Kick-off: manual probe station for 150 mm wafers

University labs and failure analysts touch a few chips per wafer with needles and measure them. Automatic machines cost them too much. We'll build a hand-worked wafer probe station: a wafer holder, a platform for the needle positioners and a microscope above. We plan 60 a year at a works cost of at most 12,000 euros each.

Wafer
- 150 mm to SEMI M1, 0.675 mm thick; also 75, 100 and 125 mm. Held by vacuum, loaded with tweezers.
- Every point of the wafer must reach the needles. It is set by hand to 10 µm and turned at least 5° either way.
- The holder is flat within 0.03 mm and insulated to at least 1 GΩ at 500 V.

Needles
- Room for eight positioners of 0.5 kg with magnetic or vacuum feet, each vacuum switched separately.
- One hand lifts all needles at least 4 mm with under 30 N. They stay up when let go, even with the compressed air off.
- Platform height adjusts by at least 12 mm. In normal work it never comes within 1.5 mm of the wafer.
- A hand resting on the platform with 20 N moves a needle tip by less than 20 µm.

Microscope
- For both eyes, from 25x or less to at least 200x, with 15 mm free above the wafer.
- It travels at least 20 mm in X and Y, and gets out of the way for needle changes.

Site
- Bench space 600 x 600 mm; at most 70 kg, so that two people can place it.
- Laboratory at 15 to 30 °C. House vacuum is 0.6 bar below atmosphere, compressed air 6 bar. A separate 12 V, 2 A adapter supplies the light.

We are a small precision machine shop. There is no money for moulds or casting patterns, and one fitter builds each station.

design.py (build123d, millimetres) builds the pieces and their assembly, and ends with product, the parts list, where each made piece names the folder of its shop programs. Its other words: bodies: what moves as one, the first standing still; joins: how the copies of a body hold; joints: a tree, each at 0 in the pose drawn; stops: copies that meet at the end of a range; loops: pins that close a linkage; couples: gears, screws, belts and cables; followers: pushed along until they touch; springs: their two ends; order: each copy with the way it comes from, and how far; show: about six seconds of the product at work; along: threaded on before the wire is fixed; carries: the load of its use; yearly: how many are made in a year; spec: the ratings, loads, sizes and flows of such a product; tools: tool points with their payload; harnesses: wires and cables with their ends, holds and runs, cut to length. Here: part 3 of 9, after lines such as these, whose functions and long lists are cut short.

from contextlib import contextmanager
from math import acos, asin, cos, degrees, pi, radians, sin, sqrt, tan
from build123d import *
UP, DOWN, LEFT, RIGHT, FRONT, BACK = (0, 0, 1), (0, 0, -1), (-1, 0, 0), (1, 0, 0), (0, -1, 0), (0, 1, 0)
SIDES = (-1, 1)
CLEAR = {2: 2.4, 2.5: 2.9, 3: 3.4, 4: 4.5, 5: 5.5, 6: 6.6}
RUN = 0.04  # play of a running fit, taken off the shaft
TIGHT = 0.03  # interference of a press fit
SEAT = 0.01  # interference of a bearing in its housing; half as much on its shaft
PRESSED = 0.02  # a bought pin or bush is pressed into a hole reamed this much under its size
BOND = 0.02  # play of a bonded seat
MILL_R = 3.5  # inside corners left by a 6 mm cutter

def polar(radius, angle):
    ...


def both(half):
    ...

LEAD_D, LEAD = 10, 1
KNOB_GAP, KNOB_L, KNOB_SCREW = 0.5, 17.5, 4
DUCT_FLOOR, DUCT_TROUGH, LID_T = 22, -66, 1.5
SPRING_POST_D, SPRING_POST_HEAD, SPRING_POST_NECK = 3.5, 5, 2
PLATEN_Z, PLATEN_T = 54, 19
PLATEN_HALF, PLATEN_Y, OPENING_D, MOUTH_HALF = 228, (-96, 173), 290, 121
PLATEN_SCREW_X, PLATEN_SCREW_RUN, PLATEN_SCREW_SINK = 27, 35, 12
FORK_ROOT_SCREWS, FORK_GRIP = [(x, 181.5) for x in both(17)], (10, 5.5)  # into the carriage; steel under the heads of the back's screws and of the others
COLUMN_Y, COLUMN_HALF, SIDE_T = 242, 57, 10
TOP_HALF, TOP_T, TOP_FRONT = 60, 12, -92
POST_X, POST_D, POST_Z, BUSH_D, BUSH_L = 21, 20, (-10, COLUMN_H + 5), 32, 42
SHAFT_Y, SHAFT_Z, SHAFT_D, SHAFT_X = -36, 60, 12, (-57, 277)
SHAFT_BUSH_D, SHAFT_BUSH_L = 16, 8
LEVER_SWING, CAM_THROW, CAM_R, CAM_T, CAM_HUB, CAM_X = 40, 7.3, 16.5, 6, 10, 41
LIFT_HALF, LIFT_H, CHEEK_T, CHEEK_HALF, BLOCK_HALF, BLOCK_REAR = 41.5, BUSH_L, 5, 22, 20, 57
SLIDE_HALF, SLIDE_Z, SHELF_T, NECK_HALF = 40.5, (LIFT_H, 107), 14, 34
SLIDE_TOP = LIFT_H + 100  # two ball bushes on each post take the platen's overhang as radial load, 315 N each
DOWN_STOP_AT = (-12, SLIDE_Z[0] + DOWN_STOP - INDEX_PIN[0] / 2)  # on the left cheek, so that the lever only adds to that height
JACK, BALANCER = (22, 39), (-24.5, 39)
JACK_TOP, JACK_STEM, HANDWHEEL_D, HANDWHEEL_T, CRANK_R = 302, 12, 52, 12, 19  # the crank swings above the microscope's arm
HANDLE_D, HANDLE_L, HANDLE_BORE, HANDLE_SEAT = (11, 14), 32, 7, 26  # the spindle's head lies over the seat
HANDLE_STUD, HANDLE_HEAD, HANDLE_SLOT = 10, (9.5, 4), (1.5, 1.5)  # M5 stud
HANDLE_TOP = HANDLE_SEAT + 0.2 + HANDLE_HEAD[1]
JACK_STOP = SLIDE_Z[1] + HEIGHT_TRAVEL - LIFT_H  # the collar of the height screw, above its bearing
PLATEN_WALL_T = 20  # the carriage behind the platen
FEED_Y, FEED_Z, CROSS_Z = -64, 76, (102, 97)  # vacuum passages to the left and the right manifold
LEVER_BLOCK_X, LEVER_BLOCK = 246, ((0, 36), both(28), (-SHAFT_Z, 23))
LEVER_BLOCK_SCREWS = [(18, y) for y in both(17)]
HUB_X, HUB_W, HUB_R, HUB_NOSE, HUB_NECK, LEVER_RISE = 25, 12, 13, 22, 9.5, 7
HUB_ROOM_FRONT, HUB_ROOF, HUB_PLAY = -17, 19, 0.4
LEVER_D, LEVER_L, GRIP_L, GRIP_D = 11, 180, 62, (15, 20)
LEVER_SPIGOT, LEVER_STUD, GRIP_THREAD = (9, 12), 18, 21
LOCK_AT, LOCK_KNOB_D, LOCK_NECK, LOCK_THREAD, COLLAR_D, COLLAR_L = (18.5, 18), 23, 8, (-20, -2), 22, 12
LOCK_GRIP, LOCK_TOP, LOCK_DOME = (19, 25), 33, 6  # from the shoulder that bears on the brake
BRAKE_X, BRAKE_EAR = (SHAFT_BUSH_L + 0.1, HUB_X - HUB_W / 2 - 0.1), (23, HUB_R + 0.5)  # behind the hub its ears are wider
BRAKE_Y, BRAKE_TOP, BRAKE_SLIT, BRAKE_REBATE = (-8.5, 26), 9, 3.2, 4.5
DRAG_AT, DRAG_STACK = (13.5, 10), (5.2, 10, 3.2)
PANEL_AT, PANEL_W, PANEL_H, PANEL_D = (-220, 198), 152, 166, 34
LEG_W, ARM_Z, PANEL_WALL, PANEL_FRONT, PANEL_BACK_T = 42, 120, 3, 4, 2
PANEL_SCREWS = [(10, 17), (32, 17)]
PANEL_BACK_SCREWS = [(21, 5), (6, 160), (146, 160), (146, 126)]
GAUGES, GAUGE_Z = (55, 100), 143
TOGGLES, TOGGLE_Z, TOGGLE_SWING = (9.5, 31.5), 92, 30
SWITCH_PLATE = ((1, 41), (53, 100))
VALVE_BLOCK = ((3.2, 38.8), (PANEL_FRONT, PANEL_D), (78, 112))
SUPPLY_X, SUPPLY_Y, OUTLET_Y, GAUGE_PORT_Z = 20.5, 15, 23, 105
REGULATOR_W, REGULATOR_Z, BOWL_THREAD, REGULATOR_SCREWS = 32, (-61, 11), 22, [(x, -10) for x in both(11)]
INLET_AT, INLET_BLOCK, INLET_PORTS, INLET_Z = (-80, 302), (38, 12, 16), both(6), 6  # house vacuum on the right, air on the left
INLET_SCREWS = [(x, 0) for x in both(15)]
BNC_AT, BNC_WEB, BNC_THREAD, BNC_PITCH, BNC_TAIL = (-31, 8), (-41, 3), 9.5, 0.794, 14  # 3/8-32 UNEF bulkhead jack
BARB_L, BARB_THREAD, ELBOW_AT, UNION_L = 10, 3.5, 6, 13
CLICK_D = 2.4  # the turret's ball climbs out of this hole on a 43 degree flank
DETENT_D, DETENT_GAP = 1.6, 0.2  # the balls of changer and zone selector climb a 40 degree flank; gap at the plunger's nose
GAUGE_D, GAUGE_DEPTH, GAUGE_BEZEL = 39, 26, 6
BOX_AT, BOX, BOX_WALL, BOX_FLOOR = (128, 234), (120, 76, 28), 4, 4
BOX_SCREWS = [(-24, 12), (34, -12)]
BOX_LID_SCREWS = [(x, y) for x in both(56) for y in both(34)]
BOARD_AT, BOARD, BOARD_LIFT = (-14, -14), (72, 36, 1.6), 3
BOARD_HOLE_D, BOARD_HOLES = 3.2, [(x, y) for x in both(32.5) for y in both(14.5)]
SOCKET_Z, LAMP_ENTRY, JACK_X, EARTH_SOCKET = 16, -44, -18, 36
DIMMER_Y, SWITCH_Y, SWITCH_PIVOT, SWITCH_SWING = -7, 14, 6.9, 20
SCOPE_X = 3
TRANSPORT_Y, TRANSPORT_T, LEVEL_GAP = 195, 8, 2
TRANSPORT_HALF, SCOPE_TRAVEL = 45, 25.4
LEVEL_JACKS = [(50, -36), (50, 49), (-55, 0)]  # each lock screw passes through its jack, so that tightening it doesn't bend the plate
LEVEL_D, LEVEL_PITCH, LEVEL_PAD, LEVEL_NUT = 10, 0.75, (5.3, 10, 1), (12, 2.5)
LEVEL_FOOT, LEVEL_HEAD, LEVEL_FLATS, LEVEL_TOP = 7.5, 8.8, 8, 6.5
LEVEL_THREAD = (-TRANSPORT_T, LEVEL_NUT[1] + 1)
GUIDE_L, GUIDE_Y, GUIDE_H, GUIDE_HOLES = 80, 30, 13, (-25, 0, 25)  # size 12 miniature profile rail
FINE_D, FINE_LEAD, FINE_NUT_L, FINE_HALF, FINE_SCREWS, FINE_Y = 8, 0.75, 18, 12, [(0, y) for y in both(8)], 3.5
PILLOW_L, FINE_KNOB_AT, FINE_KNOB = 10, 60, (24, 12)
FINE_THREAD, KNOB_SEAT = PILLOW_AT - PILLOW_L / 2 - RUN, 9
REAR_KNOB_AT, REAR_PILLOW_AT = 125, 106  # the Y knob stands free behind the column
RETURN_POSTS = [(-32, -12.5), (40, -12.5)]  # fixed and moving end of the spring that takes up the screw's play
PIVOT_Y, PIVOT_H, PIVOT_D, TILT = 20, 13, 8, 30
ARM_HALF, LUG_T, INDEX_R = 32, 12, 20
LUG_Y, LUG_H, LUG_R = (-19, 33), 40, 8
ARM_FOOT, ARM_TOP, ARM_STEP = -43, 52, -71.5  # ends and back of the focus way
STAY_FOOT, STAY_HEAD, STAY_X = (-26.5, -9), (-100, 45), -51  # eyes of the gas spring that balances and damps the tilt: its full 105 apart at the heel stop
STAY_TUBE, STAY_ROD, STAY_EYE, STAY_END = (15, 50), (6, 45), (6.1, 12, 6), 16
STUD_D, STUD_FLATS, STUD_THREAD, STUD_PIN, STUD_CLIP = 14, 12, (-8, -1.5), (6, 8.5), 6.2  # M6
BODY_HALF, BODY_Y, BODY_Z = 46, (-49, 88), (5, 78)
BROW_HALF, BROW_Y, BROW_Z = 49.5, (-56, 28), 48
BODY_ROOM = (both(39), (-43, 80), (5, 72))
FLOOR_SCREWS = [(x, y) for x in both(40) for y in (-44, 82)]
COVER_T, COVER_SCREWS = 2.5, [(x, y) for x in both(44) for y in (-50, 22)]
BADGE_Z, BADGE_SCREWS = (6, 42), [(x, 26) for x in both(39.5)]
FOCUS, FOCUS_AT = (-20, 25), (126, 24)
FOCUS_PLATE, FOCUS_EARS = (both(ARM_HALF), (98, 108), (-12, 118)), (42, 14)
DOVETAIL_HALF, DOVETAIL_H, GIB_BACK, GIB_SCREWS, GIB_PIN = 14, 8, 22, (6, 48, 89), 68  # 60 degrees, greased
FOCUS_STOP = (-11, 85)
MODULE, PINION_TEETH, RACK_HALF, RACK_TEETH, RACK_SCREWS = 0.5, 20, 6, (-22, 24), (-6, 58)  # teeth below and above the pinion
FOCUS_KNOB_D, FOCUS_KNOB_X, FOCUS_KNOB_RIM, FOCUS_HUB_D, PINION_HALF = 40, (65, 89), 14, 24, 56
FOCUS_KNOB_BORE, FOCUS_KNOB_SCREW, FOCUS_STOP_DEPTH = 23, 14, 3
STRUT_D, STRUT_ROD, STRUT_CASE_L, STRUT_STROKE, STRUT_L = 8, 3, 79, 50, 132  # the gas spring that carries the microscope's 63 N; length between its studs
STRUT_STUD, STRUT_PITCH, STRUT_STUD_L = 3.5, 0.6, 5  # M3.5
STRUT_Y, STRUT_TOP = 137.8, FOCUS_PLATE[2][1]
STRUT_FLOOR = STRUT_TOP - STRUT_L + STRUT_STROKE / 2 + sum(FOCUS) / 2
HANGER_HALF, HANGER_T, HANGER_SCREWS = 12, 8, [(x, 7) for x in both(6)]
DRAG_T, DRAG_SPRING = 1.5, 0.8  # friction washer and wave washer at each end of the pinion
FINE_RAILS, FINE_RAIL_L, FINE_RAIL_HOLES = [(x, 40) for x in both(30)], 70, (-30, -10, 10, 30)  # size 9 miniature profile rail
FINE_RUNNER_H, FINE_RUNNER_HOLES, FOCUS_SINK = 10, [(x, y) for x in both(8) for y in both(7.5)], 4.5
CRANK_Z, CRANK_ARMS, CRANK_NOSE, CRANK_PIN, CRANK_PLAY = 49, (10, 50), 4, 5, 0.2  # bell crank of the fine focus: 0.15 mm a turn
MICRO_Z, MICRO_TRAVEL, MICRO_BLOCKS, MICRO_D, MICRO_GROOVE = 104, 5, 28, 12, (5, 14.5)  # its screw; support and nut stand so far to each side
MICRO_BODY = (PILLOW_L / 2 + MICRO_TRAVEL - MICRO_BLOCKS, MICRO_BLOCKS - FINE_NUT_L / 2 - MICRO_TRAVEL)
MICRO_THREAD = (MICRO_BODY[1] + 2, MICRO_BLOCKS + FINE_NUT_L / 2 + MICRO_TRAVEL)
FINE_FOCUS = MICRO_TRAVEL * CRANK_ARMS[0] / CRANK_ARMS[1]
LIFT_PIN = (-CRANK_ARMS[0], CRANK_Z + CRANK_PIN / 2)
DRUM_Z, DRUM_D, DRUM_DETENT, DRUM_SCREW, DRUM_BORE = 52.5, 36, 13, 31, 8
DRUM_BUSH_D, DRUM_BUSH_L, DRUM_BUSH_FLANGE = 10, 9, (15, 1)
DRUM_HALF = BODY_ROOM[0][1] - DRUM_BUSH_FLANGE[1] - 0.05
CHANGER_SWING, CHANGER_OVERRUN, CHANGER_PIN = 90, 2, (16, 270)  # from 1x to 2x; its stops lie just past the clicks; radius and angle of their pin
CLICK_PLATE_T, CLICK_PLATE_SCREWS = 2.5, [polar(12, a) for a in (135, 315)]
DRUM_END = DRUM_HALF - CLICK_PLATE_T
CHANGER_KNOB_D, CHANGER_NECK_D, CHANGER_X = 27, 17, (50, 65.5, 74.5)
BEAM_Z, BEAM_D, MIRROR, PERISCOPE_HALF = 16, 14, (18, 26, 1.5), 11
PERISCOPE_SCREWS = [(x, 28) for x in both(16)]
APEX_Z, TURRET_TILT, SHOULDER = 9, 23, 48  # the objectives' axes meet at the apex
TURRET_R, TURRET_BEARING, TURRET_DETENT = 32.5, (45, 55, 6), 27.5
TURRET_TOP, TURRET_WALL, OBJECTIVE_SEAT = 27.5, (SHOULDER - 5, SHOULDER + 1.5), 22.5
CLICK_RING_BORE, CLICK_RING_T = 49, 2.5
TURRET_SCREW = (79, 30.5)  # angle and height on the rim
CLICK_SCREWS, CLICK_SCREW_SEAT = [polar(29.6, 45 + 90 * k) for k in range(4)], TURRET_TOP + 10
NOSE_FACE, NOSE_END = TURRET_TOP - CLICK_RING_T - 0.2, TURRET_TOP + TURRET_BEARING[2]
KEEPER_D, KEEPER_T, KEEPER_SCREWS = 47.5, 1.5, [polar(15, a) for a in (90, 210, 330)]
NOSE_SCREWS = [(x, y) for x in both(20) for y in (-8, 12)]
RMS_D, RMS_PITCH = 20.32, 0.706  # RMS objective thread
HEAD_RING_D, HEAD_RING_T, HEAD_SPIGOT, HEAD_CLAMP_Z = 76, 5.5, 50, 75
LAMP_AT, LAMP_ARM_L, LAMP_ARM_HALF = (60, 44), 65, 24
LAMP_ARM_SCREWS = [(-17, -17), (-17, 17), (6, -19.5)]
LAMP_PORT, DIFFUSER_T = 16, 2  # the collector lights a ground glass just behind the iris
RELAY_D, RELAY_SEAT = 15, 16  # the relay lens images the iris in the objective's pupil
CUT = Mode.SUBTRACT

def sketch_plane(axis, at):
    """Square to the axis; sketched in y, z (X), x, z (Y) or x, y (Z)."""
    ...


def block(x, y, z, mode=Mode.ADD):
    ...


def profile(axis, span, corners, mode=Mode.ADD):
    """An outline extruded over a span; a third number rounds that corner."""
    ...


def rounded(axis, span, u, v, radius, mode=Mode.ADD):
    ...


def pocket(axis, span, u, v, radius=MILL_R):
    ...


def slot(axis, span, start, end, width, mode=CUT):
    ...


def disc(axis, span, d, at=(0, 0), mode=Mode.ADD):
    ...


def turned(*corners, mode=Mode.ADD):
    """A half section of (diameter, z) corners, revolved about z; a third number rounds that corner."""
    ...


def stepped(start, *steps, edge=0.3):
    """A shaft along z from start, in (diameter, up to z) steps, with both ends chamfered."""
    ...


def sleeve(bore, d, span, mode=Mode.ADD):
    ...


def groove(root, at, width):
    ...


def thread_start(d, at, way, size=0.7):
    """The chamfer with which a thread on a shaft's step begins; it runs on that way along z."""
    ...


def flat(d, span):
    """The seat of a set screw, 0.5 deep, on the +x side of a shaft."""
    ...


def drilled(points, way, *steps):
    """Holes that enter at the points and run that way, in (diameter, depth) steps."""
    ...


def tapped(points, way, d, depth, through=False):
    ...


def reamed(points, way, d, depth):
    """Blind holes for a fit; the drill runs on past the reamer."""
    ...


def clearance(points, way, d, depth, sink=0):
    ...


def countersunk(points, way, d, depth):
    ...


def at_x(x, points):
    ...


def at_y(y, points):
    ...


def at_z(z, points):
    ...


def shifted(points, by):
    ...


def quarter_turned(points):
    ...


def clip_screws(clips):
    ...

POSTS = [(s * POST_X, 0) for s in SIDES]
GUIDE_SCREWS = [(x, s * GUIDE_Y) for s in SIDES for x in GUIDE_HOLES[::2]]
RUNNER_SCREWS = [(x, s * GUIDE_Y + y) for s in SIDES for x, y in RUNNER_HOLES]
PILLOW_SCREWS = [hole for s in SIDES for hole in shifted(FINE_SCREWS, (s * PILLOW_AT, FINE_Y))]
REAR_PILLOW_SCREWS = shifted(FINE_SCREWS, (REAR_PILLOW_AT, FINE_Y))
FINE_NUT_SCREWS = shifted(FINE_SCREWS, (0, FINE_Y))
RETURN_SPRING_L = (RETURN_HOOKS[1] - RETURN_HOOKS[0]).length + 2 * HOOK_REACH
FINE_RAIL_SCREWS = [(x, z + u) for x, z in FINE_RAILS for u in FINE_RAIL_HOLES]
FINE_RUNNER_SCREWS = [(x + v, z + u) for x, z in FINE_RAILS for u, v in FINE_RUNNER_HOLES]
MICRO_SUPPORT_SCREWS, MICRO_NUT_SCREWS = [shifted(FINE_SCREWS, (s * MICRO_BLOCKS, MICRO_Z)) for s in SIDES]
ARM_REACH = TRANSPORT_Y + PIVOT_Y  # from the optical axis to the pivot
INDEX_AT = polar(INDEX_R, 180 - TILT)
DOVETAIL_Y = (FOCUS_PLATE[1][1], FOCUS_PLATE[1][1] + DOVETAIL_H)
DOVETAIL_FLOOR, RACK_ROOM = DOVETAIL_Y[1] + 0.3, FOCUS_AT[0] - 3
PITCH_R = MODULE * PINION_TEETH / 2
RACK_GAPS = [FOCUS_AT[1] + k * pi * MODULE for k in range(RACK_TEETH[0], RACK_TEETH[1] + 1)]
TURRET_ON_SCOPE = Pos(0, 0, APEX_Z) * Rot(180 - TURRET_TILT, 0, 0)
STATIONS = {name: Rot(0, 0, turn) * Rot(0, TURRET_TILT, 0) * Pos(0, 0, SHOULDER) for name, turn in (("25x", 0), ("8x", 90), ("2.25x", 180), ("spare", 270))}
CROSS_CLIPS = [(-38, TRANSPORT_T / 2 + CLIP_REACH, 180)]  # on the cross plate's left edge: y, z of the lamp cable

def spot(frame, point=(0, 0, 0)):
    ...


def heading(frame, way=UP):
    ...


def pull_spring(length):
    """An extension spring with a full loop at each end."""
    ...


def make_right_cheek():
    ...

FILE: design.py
def make_left_cheek():
    with BuildPart() as cheek:
        add(make_right_cheek())
        mirror(about=Plane.YZ, mode=Mode.REPLACE)
        drilled(at_x(0, [DOWN_STOP_AT]), LEFT, (10, CHEEK_T))
    return cheek.part


def make_platen_carriage():
    """Slides on both posts, reaches over the lift shaft, and is bolted into the corner between the platen's rear edge and its fork."""
    (bottom, top), seat, neck = SLIDE_Z, PLATEN_Y[1] - COLUMN_Y, SHAFT_Z + 12
    wall = seat + PLATEN_WALL_T
    with BuildPart() as carriage:
        profile("X", both(SLIDE_HALF), [(-BLOCK_HALF, bottom), (BLOCK_HALF, bottom), (BLOCK_HALF, top - SHELF_T), (BLOCK_REAR, top - SHELF_T), (BLOCK_REAR, top), (-BLOCK_HALF, top)])
        block(both(SLIDE_HALF), both(BLOCK_HALF), (top, SLIDE_TOP))
        profile("X", both(NECK_HALF), [(seat, PLATEN_Z), (wall, PLATEN_Z), (wall, neck), (-BLOCK_HALF, neck), (-BLOCK_HALF, SLIDE_TOP), (seat, SLIDE_TOP)])
        for s in SIDES:  # room for the rollers' screw heads
            block((s * (NECK_HALF - 4), s * NECK_HALF), (wall, -BLOCK_HALF), (neck, SLIDE_TOP), CUT)
        drilled(at_z(SLIDE_TOP, POSTS), DOWN, (BUSH_D - SEAT, SLIDE_TOP - bottom))
        drilled(at_z(top, [JACK]), DOWN, (16, SHELF_T))
        clearance(at_z(top, [BALANCER]), DOWN, 4, SHELF_T, sink=5.5)
        tapped([(s * PLATEN_SCREW_X, seat, PLATEN_Z + PLATEN_T / 2) for s in SIDES], BACK, 6, PLATEN_WALL_T, through=True)
        tapped(at_z(PLATEN_Z, shifted(FORK_ROOT_SCREWS, (0, -COLUMN_Y))), UP, 6, 12)
        for s, z in (*zip(SIDES, CROSS_Z), (-1, FEED_Z)):
            drilled([(s * NECK_HALF, FEED_Y, z)], (-s, 0, 0), (5, 6), (4.2, NECK_HALF))
        drilled([(0, FEED_Y, PLATEN_Z)], UP, (6, 8), (5, max(CROSS_Z) - PLATEN_Z + 2))
    return carriage.part


def make_height_screw():
    end = JACK_TOP - LIFT_H
    with BuildPart() as screw:
        stepped(-14, (8, -7), (6.6, -5), (8 + SEAT / 2, 0), (LEAD_D, JACK_STOP - 2.5), (8.4, JACK_STOP), (14, JACK_STOP + 5), (JACK_STEM - RUN, end - HANDWHEEL_T), (8 - RUN, end), edge=0.7)
        flat(8, (end - HANDWHEEL_T + 1, end))
    return screw.part


def make_height_nut():
    with BuildPart() as nut:
        turned((LEAD_D, -4), (24, -4), (24, 0), (16 + TIGHT, 0), (16 + TIGHT, SHELF_T - 1), (15.4, SHELF_T), (LEAD_D, SHELF_T))
    return nut.part


def make_handwheel():
    with BuildPart() as wheel:
        stepped(0, (HANDWHEEL_D, HANDWHEEL_T), edge=1.5)
        drilled([(0, 0, 0)], UP, (8, HANDWHEEL_T))
        tapped([(-CRANK_R, 0, 0)], UP, 5, HANDWHEEL_T, through=True)
        drilled([(HANDWHEEL_D / 2, 0, HANDWHEEL_T / 2)], LEFT, (4.2, 12), (4, HANDWHEEL_D / 2 - 2))
    return wheel.part


def make_crank_handle():
    """Turns freely on its spindle while the platen is wound up."""
    recess = HANDLE_HEAD[0] + 0.5
    with BuildPart() as handle:
        turned((HANDLE_BORE, 0), (HANDLE_D[0], 0), (HANDLE_D[1], HANDLE_L / 2), (HANDLE_D[1], HANDLE_L, 1.5), (recess, HANDLE_L), (recess, HANDLE_SEAT), (HANDLE_BORE, HANDLE_SEAT))
    return handle.part


def make_handle_spindle():
    (head_d, head_t), (slot_w, slot_depth) = HANDLE_HEAD, HANDLE_SLOT
    with BuildPart() as spindle:
        stepped(-HANDLE_STUD, (5, -2), (3.9, 0), (HANDLE_BORE - 2 * RUN, HANDLE_TOP - head_t), (head_d, HANDLE_TOP), edge=0.5)
        block(both(head_d), both(slot_w / 2), (HANDLE_TOP - slot_depth, HANDLE_TOP), CUT)
    return spindle.part


def make_lever_block():
    """The slot's floor stops the lever at contact, its upper edge at full lift."""
    _, (front, rear), (bottom, top) = LEVER_BLOCK
    gap = (HUB_X - HUB_W / 2 - HUB_PLAY, HUB_X + HUB_W / 2 + HUB_PLAY)
    stop = (HUB_R - HUB_ROOF * cos(radians(LEVER_SWING))) / sin(radians(LEVER_SWING))
    with BuildPart() as stand:
        block(*LEVER_BLOCK)
        chamfer(stand.edges().group_by(Axis.Z)[-1], 0.8)
        pocket("Y", (HUB_ROOM_FRONT, rear), (SHAFT_BUSH_L, gap[1]), both(HUB_ROOF), 4.2)
        pocket("Z", (0, top), gap, (front - 10, stop))
        drilled([(0, 0, 0)], RIGHT, (SHAFT_BUSH_D - PRESSED, SHAFT_BUSH_L))
        drilled(at_z(top, [LOCK_AT]), DOWN, (LOCK_NECK + 0.5, top - HUB_ROOF))
        drilled(at_z(top, [DRAG_AT]), DOWN, (5, top - HUB_ROOF + 1))  # for the key that sets the drag
        tapped(at_z(bottom, LEVER_BLOCK_SCREWS), UP, 6, 13)
    return stand.part


def make_lever_brake(slit=True):
    """A split clamp on the shaft, with its foot on the block's floor. Disc springs give it the drag that holds the platen; the lock screw draws it tight."""
    (left, right), (front, rear), (wide, behind), foot = BRAKE_X, BRAKE_Y, BRAKE_EAR, 0.05 - HUB_ROOF
    with BuildPart() as brake:
        profile("X", (left, wide), [(front, foot), (rear, foot), (rear, BRAKE_TOP, 1), (front, BRAKE_TOP, 8)])
        block((right, wide), (front, behind), (foot, BRAKE_TOP), CUT)
        block((left, left + BRAKE_REBATE), BRAKE_Y, (foot, foot + BRAKE_REBATE), CUT)  # clears the round corner of the room
        drilled([(left, 0, 0)], RIGHT, (SHAFT_D, right - left))
        clearance(at_z(BRAKE_TOP, [DRAG_AT, LOCK_AT]), DOWN, 5, BRAKE_TOP)
        tapped(at_z(0, [DRAG_AT]), DOWN, 5, 10)
        tapped(at_z(0, [LOCK_AT]), DOWN, 5, 13)
        if slit:
            block((left, wide), (0, rear), both(BRAKE_SLIT / 2), CUT)
    return brake.part


def make_lever_hub():
    with BuildPart() as hub:
        with BuildSketch(Plane.YZ) as outline:
            Circle(HUB_R)
            Rectangle(HUB_NOSE, HUB_R, align=(Align.MAX, Align.MIN))
            fillet(outline.vertices().sort_by_distance((-HUB_R, 0, 0))[0], MILL_R)
        extrude(amount=HUB_W / 2, both=True)
        with BuildSketch(sketch_plane("Y", -HUB_NECK)):  # the nose's corners clear those of its room
            with Locations((0, HUB_R)):
                Rectangle(HUB_W, HUB_R / 2, align=(Align.CENTER, Align.MAX))
                RectangleRounded(HUB_W, 2 * HUB_R, 4, align=(Align.CENTER, Align.MAX), mode=CUT)
        extrude(amount=HUB_NOSE - HUB_NECK, mode=CUT)
        drilled([(-HUB_W / 2, 0, 0)], RIGHT, (SHAFT_D, HUB_W))
        drilled([(0, *polar(HUB_R, LEVER_SWING / 2))], (0, *polar(-1, LEVER_SWING / 2)), (3, 2 * HUB_R))  # with the lever up, its pin is driven out through the slot
        reamed([(0, -HUB_NOSE, LEVER_RISE)], BACK, LEVER_SPIGOT[0], LEVER_SPIGOT[1] + 0.5)
    return hub.part


def make_lever():
    """Its plain spigot is bonded into the hub with retaining compound, and bears a hand that leans on the grip at the stop."""
    d, length = LEVER_SPIGOT
    with BuildPart() as lever:
        stepped(-length, (d - BOND, 0), (LEVER_D, LEVER_L), (6.2, LEVER_L + 2), (8, LEVER_L + LEVER_STUD), edge=0.8)
    return lever.part


def make_lever_grip():
    with BuildPart() as grip:
        turned((0, 0), (GRIP_D[0], 0, 1.5), (GRIP_D[1], GRIP_L, 4), (0, GRIP_L))
        tapped([(0, 0, 0)], UP, 8, GRIP_THREAD)
    return grip.part


def make_lock_screw():
    """Its grip is knurled below the dome."""
    tip, relief = LOCK_THREAD
    with BuildPart() as screw:
        turned((0, tip), (4, tip), (5, tip + 0.5), (5, relief), (3.8, relief), (3.8, 0), (LOCK_NECK, 0), (LOCK_NECK, LOCK_GRIP[0]),
               *[(LOCK_KNOB_D - 2, z) for z in LOCK_GRIP], (LOCK_KNOB_D, LOCK_GRIP[1] + 1), (LOCK_KNOB_D, LOCK_TOP, LOCK_DOME), (0, LOCK_TOP))
    return screw.part


def make_shaft_collar():
    with BuildPart() as collar:
        stepped(0, (COLLAR_D, COLLAR_L), (14.5, COLLAR_L + 1))
        drilled([(0, 0, 0)], UP, (SHAFT_D, COLLAR_L + 1))
        tapped([(COLLAR_D / 2, 0, COLLAR_L / 2)], LEFT, 4, COLLAR_D / 2, through=True)
    return collar.part


# ---------------------------------------------------------------- gauges and lamp supply

PANEL_OUTLINE = [(0, 0), (LEG_W, 0), (LEG_W, ARM_Z, 4.2), (PANEL_W, ARM_Z, 1), (PANEL_W, PANEL_H, 1), (0, PANEL_H, 2)]


def make_gauge_housing():
    wall, boss, room = PANEL_WALL, 12, (PANEL_FRONT, PANEL_D)
    with BuildPart() as housing:
        profile("Y", (0, PANEL_D), PANEL_OUTLINE)
        profile("Y", room, [(wall, 12, 5.5), (LEG_W - wall, 12, 5.5), (LEG_W - wall, ARM_Z + wall), (PANEL_W - boss, ARM_Z + wall, 5.5), (PANEL_W - boss, PANEL_H - wall, 5.5),
                            (boss + 4, PANEL_H - wall, 5.5), (wall, PANEL_H - boss - 4, 5.5)], CUT)
        block((LEG_W - wall, LEG_W), (10, PANEL_D), (18, 60), CUT)  # the hoses leave here
        drilled([(x, 0, GAUGE_Z) for x in GAUGES], BACK, (GAUGE_D + 0.5, PANEL_FRONT))
        drilled([(x, 0, TOGGLE_Z) for x in TOGGLES], BACK, (8.2, PANEL_FRONT))
        tapped(at_z(0, PANEL_SCREWS), UP, 6, 14, through=True)
        tapped(at_y(PANEL_D, PANEL_BACK_SCREWS), FRONT, 3, 8)
    return housing.part


def make_gauge_housing_back():
    with BuildPart() as back:
        profile("Y", (0, PANEL_BACK_T), PANEL_OUTLINE)
        drilled([(x, 0, GAUGE_Z) for x in GAUGES], BACK, (10, PANEL_BACK_T))
        slot("Y", (0, PANEL_BACK_T), (SUPPLY_X, TOGGLE_Z - BARB_L), (SUPPLY_X, GAUGE_PORT_Z), 11)  # passes over the valve block's fittings
        clearance(at_y(0, PANEL_BACK_SCREWS + shifted(REGULATOR_SCREWS, (GAUGES[1], GAUGE_Z))), BACK, 3, PANEL_BACK_T)
    return back.part


def make_switch_plate():
    with BuildPart() as plate:
        rounded("Y", (-1, 0), SWITCH_PLATE[0], [z - TOGGLE_Z for z in SWITCH_PLATE[1]], 1)
        drilled([(x, 0, 0) for x in TOGGLES], FRONT, (8.2, 1))
    return plate.part


def make_valve_block():
    """The inlet feeds the gauge and the waist of both valves; each valve's nose opens to an outlet below."""
    (left, right), (front, rear), (bottom, top) = VALVE_BLOCK
    bottom, top = bottom - TOGGLE_Z, top - TOGGLE_Z
    with BuildPart() as body:
        block((left, right), (front, rear), (bottom, top))
        drilled([(x, front, 0) for x in TOGGLES], BACK, (8, 8), (7.25, OUTLET_Y + 2 - front))
        drilled([(x, OUTLET_Y, bottom) for x in TOGGLES], UP, (5, 6), (4.2, -bottom))
        drilled([(SUPPLY_X, rear, z) for z in (0, GAUGE_PORT_Z - TOGGLE_Z)], FRONT, (5, 6), (4.2, rear - SUPPLY_Y + 2))
        drilled([(right, SUPPLY_Y, 0)], LEFT, (3, 4.5), (2.5, right - TOGGLES[0]))
        drilled([(SUPPLY_X, SUPPLY_Y, top)], DOWN, (3, 4.5), (2.5, top))
    return body.part


def make_inlet_block():
    """Takes the house lines, and on its web the chuck's BNC jack."""
    (length, width, height), (web_end, web_t) = INLET_BLOCK, BNC_WEB
    with BuildPart() as body:
        profile("Z", (0, height), [(-length / 2, -width / 2), (length / 2, -width / 2), (length / 2, width / 2), (web_end, width / 2), (web_end, width / 2 - web_t),
                                   (-length / 2, width / 2 - web_t, MILL_R)])
        drilled(at_y(width / 2, [BNC_AT]), FRONT, (BNC_THREAD + 0.1, web_t))
        drilled([(x, 0, height) for x in INLET_PORTS], DOWN, (5, 5), (4.2, height - INLET_Z + 1))
        drilled([(x, width / 2, INLET_Z) for x in INLET_PORTS], FRONT, (5, 5), (4.2, width / 2 + 3))
        clearance(at_z(height, INLET_SCREWS), DOWN, 3, height, sink=5.5)
    return body.part


def make_supply_box():
    length, width, height = BOX
    with BuildPart() as tray:
        rounded("Z", (0, height), both(length / 2), both(width / 2), 2)
        pocket("Z", (BOX_FLOOR, height), both(length / 2 - BOX_WALL), both(width / 2 - BOX_WALL), 8.5)
        clearance(at_z(0, BOX_SCREWS), UP, 4, BOX_FLOOR)
        tapped(at_z(0, shifted(BOARD_HOLES, BOARD_AT)), UP, 3, BOX_FLOOR, through=True)
        tapped(at_z(height, BOX_LID_SCREWS), DOWN, 3, 6)
        drilled([(x, width / 2, SOCKET_Z) for x in (LAMP_ENTRY, JACK_X, EARTH_SOCKET)], FRONT, (8, BOX_WALL + 1))
        drilled([(length / 2, DIMMER_Y, SOCKET_Z)], LEFT, (7.2, BOX_WALL))
        drilled([(length / 2, SWITCH_Y, SOCKET_Z)], LEFT, (6.2, BOX_WALL))
    return tray.part


def make_supply_lid():
    with BuildPart() as lid:
        rounded("Z", (0, LID_T), both(BOX[0] / 2), both(BOX[1] / 2), 2)
        clearance(at_z(0, BOX_LID_SCREWS), UP, 3, LID_T)
    return lid.part

def make_dimmer_board():
    with BuildPart() as board:
        block(both(BOARD[0] / 2), both(BOARD[1] / 2), (0, BOARD[2]))
        drilled(at_z(0, BOARD_HOLES), UP, (BOARD_HOLE_D, BOARD[2]))
    return board.part


# ---------------------------------------------------------------- microscope transport and focus

def make_levelling_plate():
    """Its tongue carries the rear support of the Y screw."""
    (left, right), rear = [x - SCOPE_X for x in both(TOP_HALF)], FINE_KNOB_AT - 3
    (near, far), end = [x - FINE_Y for x in both(FINE_HALF + 1)], REAR_PILLOW_AT + PILLOW_L / 2 + 1
    with BuildPart() as plate:
        profile("Z", (-TRANSPORT_T, 0), [(left, -TRANSPORT_HALF, 2), (right, -TRANSPORT_HALF, 2), (right, rear, 2), (far, rear, 6.5), (far, end, 2), (near, end, 2), (near, rear, 6.5), (left, rear, 2)])
        tapped(at_z(0, quarter_turned(GUIDE_SCREWS + PILLOW_SCREWS + REAR_PILLOW_SCREWS)), DOWN, 3, TRANSPORT_T, through=True)
        drilled(at_z(0, quarter_turned(RETURN_POSTS[:1])), DOWN, (SPRING_POST_D, TRANSPORT_T))
        drilled(at_z(0, LEVEL_JACKS), DOWN, (LEVEL_D, TRANSPORT_T))
    return plate.part


def make_levelling_jack():
    """A hollow screw in the levelling plate. Its narrow foot stands on a steel washer, and a nut locks its thread."""
    foot, (start, end) = LEVEL_PAD[2] - LEVEL_GAP - TRANSPORT_T, LEVEL_THREAD
    with BuildPart() as jack:
        stepped(foot, (LEVEL_FOOT, start), (LEVEL_D, end), (LEVEL_HEAD, LEVEL_TOP), edge=0.1)
        thread_start(LEVEL_D, start, 1, 0.5)
        thread_start(LEVEL_D, end, -1, (LEVEL_D - LEVEL_HEAD) / 2)
        clearance([(0, 0, foot)], UP, 5, LEVEL_TOP - foot)
        for s in SIDES:
            block((s * LEVEL_FLATS / 2, s * LEVEL_D), both(LEVEL_D), (end, LEVEL_TOP), CUT)
    return jack.part


def make_cross_plate():
    with BuildPart() as plate:
        rounded("Z", (0, TRANSPORT_T), both(TRANSPORT_HALF), both(TRANSPORT_HALF), 2)
        clearance(at_z(TRANSPORT_T, quarter_turned(RUNNER_SCREWS + FINE_NUT_SCREWS)), DOWN, 3, TRANSPORT_T, sink=3.1)
        tapped(at_z(0, GUIDE_SCREWS + PILLOW_SCREWS), UP, 3, TRANSPORT_T, through=True)
        drilled(at_z(0, RETURN_POSTS[:1] + quarter_turned(RETURN_POSTS[1:])), UP, (SPRING_POST_D, TRANSPORT_T))
        tapped(at_x(-TRANSPORT_HALF, clip_screws(CROSS_CLIPS)), RIGHT, 3, 7)
    return plate.part


def make_tilt_base():
    pivot, outer = (PIVOT_Y, TRANSPORT_T + PIVOT_H), ARM_HALF + LUG_T
    with BuildPart() as base:
        rounded("Z", (0, TRANSPORT_T), both(outer), both(TRANSPORT_HALF), 2)
        for s in SIDES:
            profile("X", (s * (ARM_HALF + 0.05), s * outer), [*[(y, TRANSPORT_T) for y in LUG_Y], *[(y, LUG_H, LUG_R) for y in reversed(LUG_Y)]])
        drilled(at_x(-outer, [pivot]), RIGHT, (PIVOT_D - PRESSED, 2 * outer))
        drilled(at_x(outer, shifted([INDEX_AT], pivot)), LEFT, (10, LUG_T))
        tapped(at_x(-outer, shifted([STAY_FOOT], pivot)), RIGHT, 6, LUG_T, through=True)
        reamed(at_z(0, RETURN_POSTS[1:]), UP, SPRING_POST_D, 6)
        clearance(at_z(TRANSPORT_T, RUNNER_SCREWS + FINE_NUT_SCREWS), DOWN, 3, TRANSPORT_T, sink=3.1)
    return base.part


def transport_screw(knob_at):
    with BuildPart() as screw:
        stepped(-FINE_THREAD - PILLOW_L, (6 - RUN, -FINE_THREAD), (FINE_D, FINE_THREAD), (6 - RUN, knob_at + KNOB_SEAT))
        flat(6, (knob_at, knob_at + KNOB_SEAT))
    return screw.part


def make_transport_screw():
    return transport_screw(FINE_KNOB_AT)


def make_long_transport_screw():
    return transport_screw(REAR_KNOB_AT)


def make_return_spring():
    return pull_spring(RETURN_SPRING_L)


def make_transport_nut():
    with BuildPart() as nut:
        block(both(FINE_NUT_L / 2), both(FINE_HALF), (0.5 - GUIDE_H / 2, GUIDE_H / 2))
        drilled([(-FINE_NUT_L / 2, 0, 0)], RIGHT, (FINE_D, FINE_NUT_L))
        tapped(at_z(GUIDE_H / 2, FINE_SCREWS), DOWN, 3, 7)
    return nut.part


def make_screw_support():
    with BuildPart() as support:
        block(both(PILLOW_L / 2), both(FINE_HALF), (0, GUIDE_H - 0.5))
        drilled([(-PILLOW_L / 2, 0, GUIDE_H / 2)], RIGHT, (6, PILLOW_L))
        clearance(at_z(GUIDE_H - 0.5, FINE_SCREWS), DOWN, 3, GUIDE_H, sink=3.5)
    return support.part


def make_small_knob():
    """Its rim is knurled."""
    d, length = FINE_KNOB
    with BuildPart() as knob:
        stepped(0, (d, length), edge=1)
        drilled([(0, 0, 0)], UP, (6, length))
        tapped([(d / 2, 0, KNOB_SCREW)], LEFT, 4, d / 2, through=True)
    return knob.part


def dovetail_half(y):
    """Half the width of the focus dovetail at that distance from the optical axis."""
    return DOVETAIL_HALF + (y - DOVETAIL_Y[0]) * tan(radians(30))


def make_scope_arm():
    """Rests on the tilt base; its heel meets the base when it is tipped back."""
    mouth, floor, gib = DOVETAIL_Y[0] + 0.05, DOVETAIL_FLOOR, sum(DOVETAIL_Y) / 2 - ARM_REACH
    front, tall = mouth - ARM_REACH, (ARM_FOOT, ARM_TOP)
    bend = PIVOT_H * tan(radians(TILT / 2))
    heel = (bend + 14 * cos(radians(TILT)), 14 * sin(radians(TILT)) - PIVOT_H)
    with BuildPart() as arm:
        profile("X", both(ARM_HALF), [(front, ARM_FOOT), (ARM_STEP, ARM_FOOT, 1), (ARM_STEP, -PIVOT_H, 6.2), (bend, -PIVOT_H, PIVOT_H), heel, (heel[0], 16, 8),
                                      (ARM_STEP, 26, 8.5), (ARM_STEP, ARM_TOP, 1), (front, ARM_TOP)])
        profile("Z", tall, shifted([(-dovetail_half(mouth) - RUN, mouth), (GIB_BACK + 0.2, mouth), (GIB_BACK + 0.2, floor), (-dovetail_half(floor) - RUN, floor)], (0, -ARM_REACH)), CUT)
        block(both(RACK_HALF + 1.5), (front, RACK_ROOM - ARM_REACH), tall, CUT)
        drilled(at_x(-ARM_HALF, shifted([FOCUS_AT], (-ARM_REACH, ARM_FOOT))), RIGHT, (12 - PRESSED, 2 * ARM_HALF))
        drilled([(-ARM_HALF, 0, 0)], RIGHT, (PIVOT_D + 0.05, 2 * ARM_HALF))
        drilled(at_x(ARM_HALF, [INDEX_AT, (-INDEX_R, 0)]), LEFT, (5.1, 6))
        tapped([(ARM_HALF, gib, ARM_FOOT + z) for z in GIB_SCREWS], LEFT, 3, ARM_HALF - GIB_BACK, through=True)
        drilled([(ARM_HALF, gib, ARM_FOOT + GIB_PIN)], LEFT, (3 - PRESSED, ARM_HALF - GIB_BACK))
        tapped(at_x(-ARM_HALF, [STAY_HEAD]), RIGHT, 6, 9.5)
        drilled([(FOCUS_STOP[0], ARM_STEP, ARM_FOOT + FOCUS_STOP[1])], FRONT, (CLEAR[4], 16), (4, 30))
        drilled([(0, STRUT_Y - ARM_REACH, ARM_TOP)], DOWN, (STRUT_D + 0.5, ARM_TOP - ARM_FOOT - STRUT_FLOOR), (STRUT_STUD, ARM_TOP - ARM_FOOT))
    return arm.part


def stud_length(face):
    """From a face so far left of the arm's middle to the gas spring's eye."""
    return -STAY_X - STAY_EYE[2] / 2 - face


def stay_stud(length):
    (tip, relief), (pin_d, pin_l) = STUD_THREAD, STUD_PIN
    with BuildPart() as stud:
        stepped(tip, (6, relief), (4.6, 0), (STUD_D, length), (pin_d, length + pin_l), edge=0.5)
        groove(5, length + STUD_CLIP + 0.35, 0.75)  # DIN 6799
        for s in SIDES:
            block((s * STUD_FLATS / 2, s * STUD_D), both(STUD_D), (0, length), CUT)
    return stud.part


def make_lower_stay_stud():
    return stay_stud(stud_length(ARM_HALF + LUG_T))


def make_upper_stay_stud():
    return stay_stud(stud_length(ARM_HALF))


def make_focus_gib():
    """A pin holds it endwise; three set screws take up the dovetail's play."""
    mouth, floor = DOVETAIL_Y[0] + 0.2, DOVETAIL_FLOOR
    with BuildPart() as gib:
        profile("Z", (0, ARM_TOP - ARM_FOOT), shifted([(dovetail_half(mouth) + RUN, mouth), (GIB_BACK, mouth), (GIB_BACK, floor), (dovetail_half(floor) + RUN, floor)], (-GIB_BACK, -sum(DOVETAIL_Y) / 2)))
        drilled([(0, 0, GIB_PIN)], LEFT, (3.1, 2.5))
    return gib.part


def make_focus_slide():
    """The coarse focus moves it in the arm's dovetail; its face carries the runners, bell crank and screw of the fine focus."""
    (_, half), (front, rear), tall = FOCUS_PLATE
    thick, back, (stop_x, stop_z) = rear - front, DOVETAIL_Y[1] - front, FOCUS_STOP
    ear, (low, high) = FOCUS_EARS[0], [FINE_RAILS[0][1] + z for z in both(FOCUS_EARS[1])]
    side = [(half, tall[0]), (half, low, 6.5), (ear, low, 2), (ear, high, 2), (half, high, 6.5), (half, tall[1])]
    with BuildPart() as slide:
        profile("Y", (0, thick), side + [(-c[0], *c[1:]) for c in reversed(side)])
        profile("Z", tall, [(-DOVETAIL_HALF, thick), (DOVETAIL_HALF, thick), (dovetail_half(DOVETAIL_Y[1]), back), (-dovetail_half(DOVETAIL_Y[1]), back)])
        slot("Y", (back - FOCUS_STOP_DEPTH, back), (stop_x, stop_z - FOCUS[1] + 0.5), (stop_x, stop_z - FOCUS[0] - 0.5), 5)
        clearance(at_y(thick, FINE_RUNNER_SCREWS + MICRO_NUT_SCREWS), FRONT, 3, thick, sink=FOCUS_SINK)
        tapped(at_y(0, MICRO_SUPPORT_SCREWS), BACK, 3, thick, through=True)
        reamed([(0, 0, CRANK_Z)], BACK, CRANK_PIN - PRESSED, 7.5)
        drilled(at_y(0, [LIFT_PIN]), BACK, (CRANK_PIN + 2 * FINE_FOCUS + 0.2, 4))  # keeps the microscope on its runners
        clearance([(0, 0, z) for z in RACK_SCREWS], BACK, 3, back, sink=6)
        tapped(at_z(tall[1], HANGER_SCREWS), DOWN, 4, 9.5)
    return slide.part


def make_fine_focus_crank():
    """The microscope's weight rests on its short arm, and keeps its nose against one flank of the screw's groove without play."""
    (short, long), thick = CRANK_ARMS, (CRANK_PLAY - FINE_RUNNER_H, -CRANK_PLAY)
    with BuildPart() as crank:
        profile("Y", thick, [(-short - 4, 0), (-short - 4, -5, 2), (5, -5, 4), (1.5, long), (-1.5, long), (-4.5, 0, 2.2)])
        disc("Y", thick, CRANK_NOSE, (0, long))
        drilled([(0, 0, 0)], FRONT, (CRANK_PIN + 0.05, FINE_RUNNER_H))
    return crank.part


def make_fine_focus_screw():
    """Travels through its nut with a knob on each end; the ends of its thick part are the stops."""
    end, (root, width) = FINE_KNOB_AT + KNOB_SEAT, MICRO_GROOVE
    with BuildPart() as screw:
        stepped(-end, (6 - RUN, MICRO_BODY[0]), (MICRO_D, MICRO_BODY[1]), (6.8, MICRO_THREAD[0]), (FINE_D, MICRO_THREAD[1]), (6 - RUN, end))
        groove(root, (width - CRANK_NOSE) / 2, width)
        for s in SIDES:
            flat(6, (s * FINE_KNOB_AT, s * end))
    return screw.part


def make_focus_hanger():
    """Reaches from the top of the focus slide over the gas spring, so that the rack has little weight to hold."""
    strut = STRUT_Y - FOCUS_PLATE[1][0]
    with BuildPart() as hanger:
        rounded("Z", (0, HANGER_T), both(HANGER_HALF), (0, strut + 6), 2)
        clearance(at_z(0, HANGER_SCREWS), UP, 4, HANGER_T)
        drilled([(0, strut, 0)], UP, (STRUT_STUD, HANGER_T))
    return hanger.part


def make_focus_rack():
    """Its teeth run out at both ends, so that it winds on and off the pinion."""
    pitch, line, slope = pi * MODULE, FOCUS_AT[0] - PITCH_R - DOVETAIL_Y[1], tan(radians(20))
    root, tip = line - 1.25 * MODULE, line + MODULE
    wide, narrow = pitch / 4 + 0.02 + MODULE * slope, pitch / 4 + 0.02 - 1.25 * MODULE * slope
    with BuildPart() as rack:
        teeth = [corner for z in RACK_GAPS for corner in ((tip, z - wide), (root, z - narrow), (root, z + narrow), (tip, z + wide))]
        profile("X", both(RACK_HALF), [(0, RACK_GAPS[0] - narrow), *teeth[1:-1], (0, RACK_GAPS[-1] + narrow)])
        tapped([(0, 0, z) for z in RACK_SCREWS], BACK, 3, tip, through=True)
    return rack.part


def make_focus_pinion():
    base, root, tip = PITCH_R * cos(radians(20)), PITCH_R - 1.25 * MODULE, PITCH_R + MODULE

    def half_tooth(radius):
        pressure = acos(min(1, base / radius))
        return degrees(pi / 2 / PINION_TEETH + tan(radians(20)) - radians(20) - tan(pressure) + pressure)

    radii = [base + (tip - base) * k / 4 for k in range(5)]
    with BuildPart() as pinion:
        stepped(-PINION_HALF, (8 - RUN, PINION_HALF))
        with BuildSketch(mode=Mode.PRIVATE) as tooth:
            with BuildLine():
                for s in SIDES:
                    Spline(*[polar(r, s * half_tooth(r)) for r in radii])
                    Line((0, 0), polar(base, s * half_tooth(base)))
                ThreePointArc(polar(tip, -half_tooth(tip)), (tip, 0), polar(tip, half_tooth(tip)))
            make_face()
        with BuildSketch():
            Circle(root)
            with PolarLocations(0, PINION_TEETH):
                add(tooth.sketch)
        extrude(amount=RACK_HALF + 1, both=True)
        for s in SIDES:
            flat(8, (s * (PINION_HALF - 16), s * PINION_HALF))
    return pinion.part


def make_focus_knob():
    """Its rim is knurled."""
    start, end = (x - ARM_HALF - DRAG_T - DRAG_SPRING for x in FOCUS_KNOB_X)
    with BuildPart() as knob:
        turned((0, 0), (FOCUS_HUB_D, 0), (FOCUS_HUB_D, start), (FOCUS_KNOB_D - 4, start), (FOCUS_KNOB_D - 4, start + FOCUS_KNOB_RIM - 1), (FOCUS_KNOB_D, start + FOCUS_KNOB_RIM),
               (FOCUS_KNOB_D, end, 2), (0, end))
        reamed([(0, 0, 0)], UP, 8, FOCUS_KNOB_BORE)
        tapped([(FOCUS_HUB_D / 2, 0, FOCUS_KNOB_SCREW)], LEFT, 4, FOCUS_HUB_D / 2, through=True)
    return knob.part


def make_friction_washer():
    with BuildPart() as washer:
        sleeve(8.2, FOCUS_HUB_D, (0, DRAG_T))
    return washer.part


# ---------------------------------------------------------------- microscope

def make_scope_body():
    (front, rear), (bottom, top), (room_x, room_y, room_z) = BODY_Y, BODY_Z, BODY_ROOM
    with BuildPart() as body:
        block(both(BODY_HALF), BODY_Y, BODY_Z)
        profile("X", both(BROW_HALF), [(BROW_Y[0], BROW_Z, 4), (BROW_Y[1], BROW_Z), (BROW_Y[1], top), (BROW_Y[0], top, 2)])
        pocket("Z", room_z, room_x, room_y, 8.5)
        drilled([(0, 0, top)], DOWN, (HEAD_SPIGOT, top - room_z[1]))
        drilled([(-BROW_HALF, 0, DRUM_Z)], RIGHT, (DRUM_BUSH_D - PRESSED, 2 * BROW_HALF))
        tapped([(BROW_HALF, DRUM_DETENT, DRUM_Z)], LEFT, 4, BROW_HALF - room_x[1], through=True)
        drilled([(BROW_HALF, -CHANGER_PIN[0], DRUM_Z)], LEFT, (3 - PRESSED, BROW_HALF - room_x[1]))
        for s in SIDES:
            drilled([(s * BROW_HALF, 0, HEAD_CLAMP_Z)], (-s, 0, 0), (3.2, 15), (3, BROW_HALF - 20))
        tapped(at_z(bottom, FLOOR_SCREWS), UP, 3, 7)
        tapped(at_z(top, COVER_SCREWS), DOWN, 2.5, 5)
        tapped(at_y(front, BADGE_SCREWS), BACK, 2.5, 6)
        tapped(at_y(rear, FINE_RAIL_SCREWS), FRONT, 3, rear - room_y[1] + 1, through=True)
        drilled(at_y(rear, [LIFT_PIN]), FRONT, (CRANK_PIN - PRESSED, rear - room_y[1]))
        drilled(at_x(-BODY_HALF, [LAMP_AT]), RIGHT, (LAMP_PORT, BODY_HALF + room_x[0]))
        clearance(at_x(-BODY_HALF, shifted(LAMP_ARM_SCREWS, LAMP_AT)), RIGHT, 4, BODY_HALF + room_x[0])
    return body.part


def make_scope_floor():
    thick = BODY_Z[0]
    with BuildPart() as floor:
        rounded("Z", (0, thick), both(BODY_HALF - 1.5), (BODY_Y[0], BODY_Y[1] - 1), 2)
        drilled([(0, 0, 0)], UP, (BEAM_D + 1, thick))
        clearance(at_z(0, FLOOR_SCREWS), UP, 3, thick)
        countersunk(at_z(thick, NOSE_SCREWS), DOWN, 3, thick)
        tapped(at_z(0, PERISCOPE_SCREWS), UP, 3, thick, through=True)
    return floor.part


def make_scope_cover():
    with BuildPart() as cover:
        rounded("Z", (0, COVER_T), both(BROW_HALF - 1.5), (BROW_Y[0] + 2, HEAD_RING_D / 2 + 2), 2)
        drilled([(0, 0, 0)], UP, (HEAD_SPIGOT + 0.5, COVER_T))
        clearance(at_z(0, COVER_SCREWS), UP, 2.5, COVER_T)
    return cover.part


def make_scope_plate():
    with BuildPart() as plate:
        rounded("Y", (-1, 0), both(BODY_HALF - 0.5), BADGE_Z, 1)
        clearance(at_y(0, BADGE_SCREWS), FRONT, 2.5, 1)
    return plate.part


def make_changer_drum():
    """Along x it is open (1x); along y it holds a Galilean pair (2x), which a quarter turn brings in with the achromat toward the objective."""
    r = DRUM_D / 2
    with BuildPart() as drum:
        stepped(-DRUM_HALF, (DRUM_D, DRUM_END), edge=0.5)
        drilled([(-r, 0, 0)], RIGHT, (13, DRUM_D))
        drilled([(0, -r, 0)], BACK, (12.6, 7), (11, DRUM_D))
        drilled([(0, r, 0)], FRONT, (12.1, 7))
        drilled([(0, 0, -DRUM_HALF)], UP, (DRUM_BORE, 2 * DRUM_HALF))
        for s in SIDES:
            drilled([(r, 0, s * DRUM_SCREW)], LEFT, (4.2, 4), (4, r))
        tapped(at_z(DRUM_END, CLICK_PLATE_SCREWS), DOWN, 3, 7)
    return drum.part


def make_click_plate():
    """The drum's hardened index: a hole for each magnification, and a notch whose ends meet the stop pin."""
    (r, angle), pin = CHANGER_PIN, 1.5
    first, last = angle - CHANGER_SWING - CHANGER_OVERRUN, angle + CHANGER_OVERRUN
    with BuildPart() as plate:
        with BuildSketch():
            Circle(DRUM_D / 2)
            Polygon(*shifted([polar(r / 2, first), polar(2 * r, first)], polar(pin, first - 90)), *shifted([polar(2 * r, last), polar(r / 2, last)], polar(pin, last + 90)), align=None, mode=CUT)
            Circle(r - pin - 0.3)
            Circle(DRUM_BORE / 2 + 0.2, mode=CUT)
        extrude(amount=CLICK_PLATE_T)
        drilled(at_z(0, [polar(DRUM_DETENT, 90 - turn) for turn in (0, CHANGER_SWING)]), UP, (DETENT_D, CLICK_PLATE_T))
        countersunk(at_z(CLICK_PLATE_T, CLICK_PLATE_SCREWS), DOWN, 3, CLICK_PLATE_T)
    return plate.part


def make_changer_knob():
    """Its rim is knurled."""
    neck, grip, end = (x - CHANGER_X[0] for x in CHANGER_X)
    with BuildPart() as knob:
        stepped(-26, (DRUM_BORE - RUN, neck - 0.3), (CHANGER_NECK_D, grip), (CHANGER_KNOB_D, end), edge=0.6)
        flat(DRUM_BORE, (-26, -14))
    return knob.part


def make_mirror_block():
    """Three 45 degree seats fold the lamp's light down, forward, and down through the objective."""
    half, (lamp_y, lamp_z), bottom = PERISCOPE_HALF, LAMP_AT, BODY_Z[0]
    with BuildPart() as holder:
        profile("X", both(half), [(-half, bottom), (lamp_y - half, bottom), (lamp_y + half, BEAM_Z + half), (lamp_y + half, lamp_z + half), (lamp_y - half, lamp_z + half),
                                  (lamp_y - half, BEAM_Z + half, MILL_R), (half, BEAM_Z + half)])
        profile("Y", (lamp_y - half, lamp_y + half), [(-half, lamp_z + half), (half, lamp_z - half), (half, lamp_z + half)], CUT)
        block(both(20), (22, 34), (bottom, bottom + 4))
        drilled([(0, -half, BEAM_Z)], BACK, (RELAY_D + 0.1, half + RELAY_SEAT), (BEAM_D, lamp_y + 2 * half))
        drilled([(0, 0, bottom)], UP, (BEAM_D - 1, 2 * half))
        drilled([(0, lamp_y, bottom)], UP, (BEAM_D - 1, lamp_z + half))
        drilled([(-half, lamp_y, lamp_z)], RIGHT, (BEAM_D, 2 * half))
        clearance(at_z(bottom, PERISCOPE_SCREWS), UP, 3, 4)
    return holder.part


def make_nosepiece():
    """Turned about the turret's axis, then cut off level to sit under the body."""
    bore = TURRET_BEARING[0]
    scope = TURRET_ON_SCOPE.inverse()
    with BuildPart() as nose:
        stepped(-6, (2 * TURRET_R + 2, NOSE_FACE), (KEEPER_D, TURRET_TOP), (bore + SEAT / 2, NOSE_END))
        split(bisect_by=Plane(scope), keep=Keep.BOTTOM)
        drilled([spot(scope, UP)], heading(scope, DOWN), (BEAM_D - 1, 40))
        tapped([spot(scope, p) for p in at_z(1, NOSE_SCREWS)], heading(scope, DOWN), 3, 8)
        tapped([(0, -TURRET_DETENT, NOSE_FACE)], DOWN, 6, NOSE_END, through=True)  # the plunger is set from above
        tapped(at_z(NOSE_END, KEEPER_SCREWS), DOWN, 3, 7.5)
    return nose.part


def make_bearing_keeper():
    """Holds the turret bearing's inner ring on the nosepiece; the light passes through its notch."""
    beam = -NOSE_END * tan(radians(TURRET_TILT))
    with BuildPart() as keeper:
        disc("Z", (0, KEEPER_T), KEEPER_D)
        slot("Z", (0, KEEPER_T), (0, beam), (0, -KEEPER_D), BEAM_D + 1)
        clearance(at_z(0, KEEPER_SCREWS), UP, 3, KEEPER_T)
    return keeper.part


def make_click_ring():
    """Holds the bearing's outer ring in the turret, and is the hardened track of the ball that centres each objective."""
    with BuildPart() as ring:
        sleeve(CLICK_RING_BORE, 2 * TURRET_R, (-CLICK_RING_T, 0))
        drilled(at_z(0, [polar(TURRET_DETENT, 90 * k) for k in range(4)]), DOWN, (CLICK_D, CLICK_RING_T))
        tapped(at_z(0, CLICK_SCREWS), DOWN, 2, CLICK_RING_T, through=True)
    return ring.part


def dome(reach, d):
    """The corner at that diameter of a cone that lies square to the objectives, so far from their apex."""
    return d, (reach - d / 2 * sin(radians(TURRET_TILT))) / cos(radians(TURRET_TILT))


def make_turret():
    (_, seat, width), (inside, outside) = TURRET_BEARING, TURRET_WALL
    with BuildPart() as turret:
        turned((seat - SEAT, TURRET_TOP), (2 * TURRET_R, TURRET_TOP), dome(outside, 2 * TURRET_R), dome(outside, 12), (0, dome(outside, 12)[1]), (0, dome(inside, 12)[1]), dome(inside, 12),
               dome(inside, seat - 1.6), (seat - 1.6, TURRET_TOP + width), (seat - SEAT, TURRET_TOP + width))
        for station in STATIONS.values():
            drilled([spot(station)], heading(station), (OBJECTIVE_SEAT, 4))
            drilled([spot(station)], heading(station, DOWN), (RMS_D, 6.5))
        clearance(at_z(inside, CLICK_SCREWS), DOWN, 2, inside - TURRET_TOP, sink=inside - CLICK_SCREW_SEAT)
        tapped([(*polar(TURRET_R, TURRET_SCREW[0]), TURRET_SCREW[1])], (*polar(-1, TURRET_SCREW[0]), 0), 2.5, TURRET_R - seat / 2 + 1, through=True)
    return turret.part


def make_turret_plug():
    with BuildPart() as plug:
        stepped(-4.5, (RMS_D, -1.2), (19, 0), (22, 3))
    return plug.part
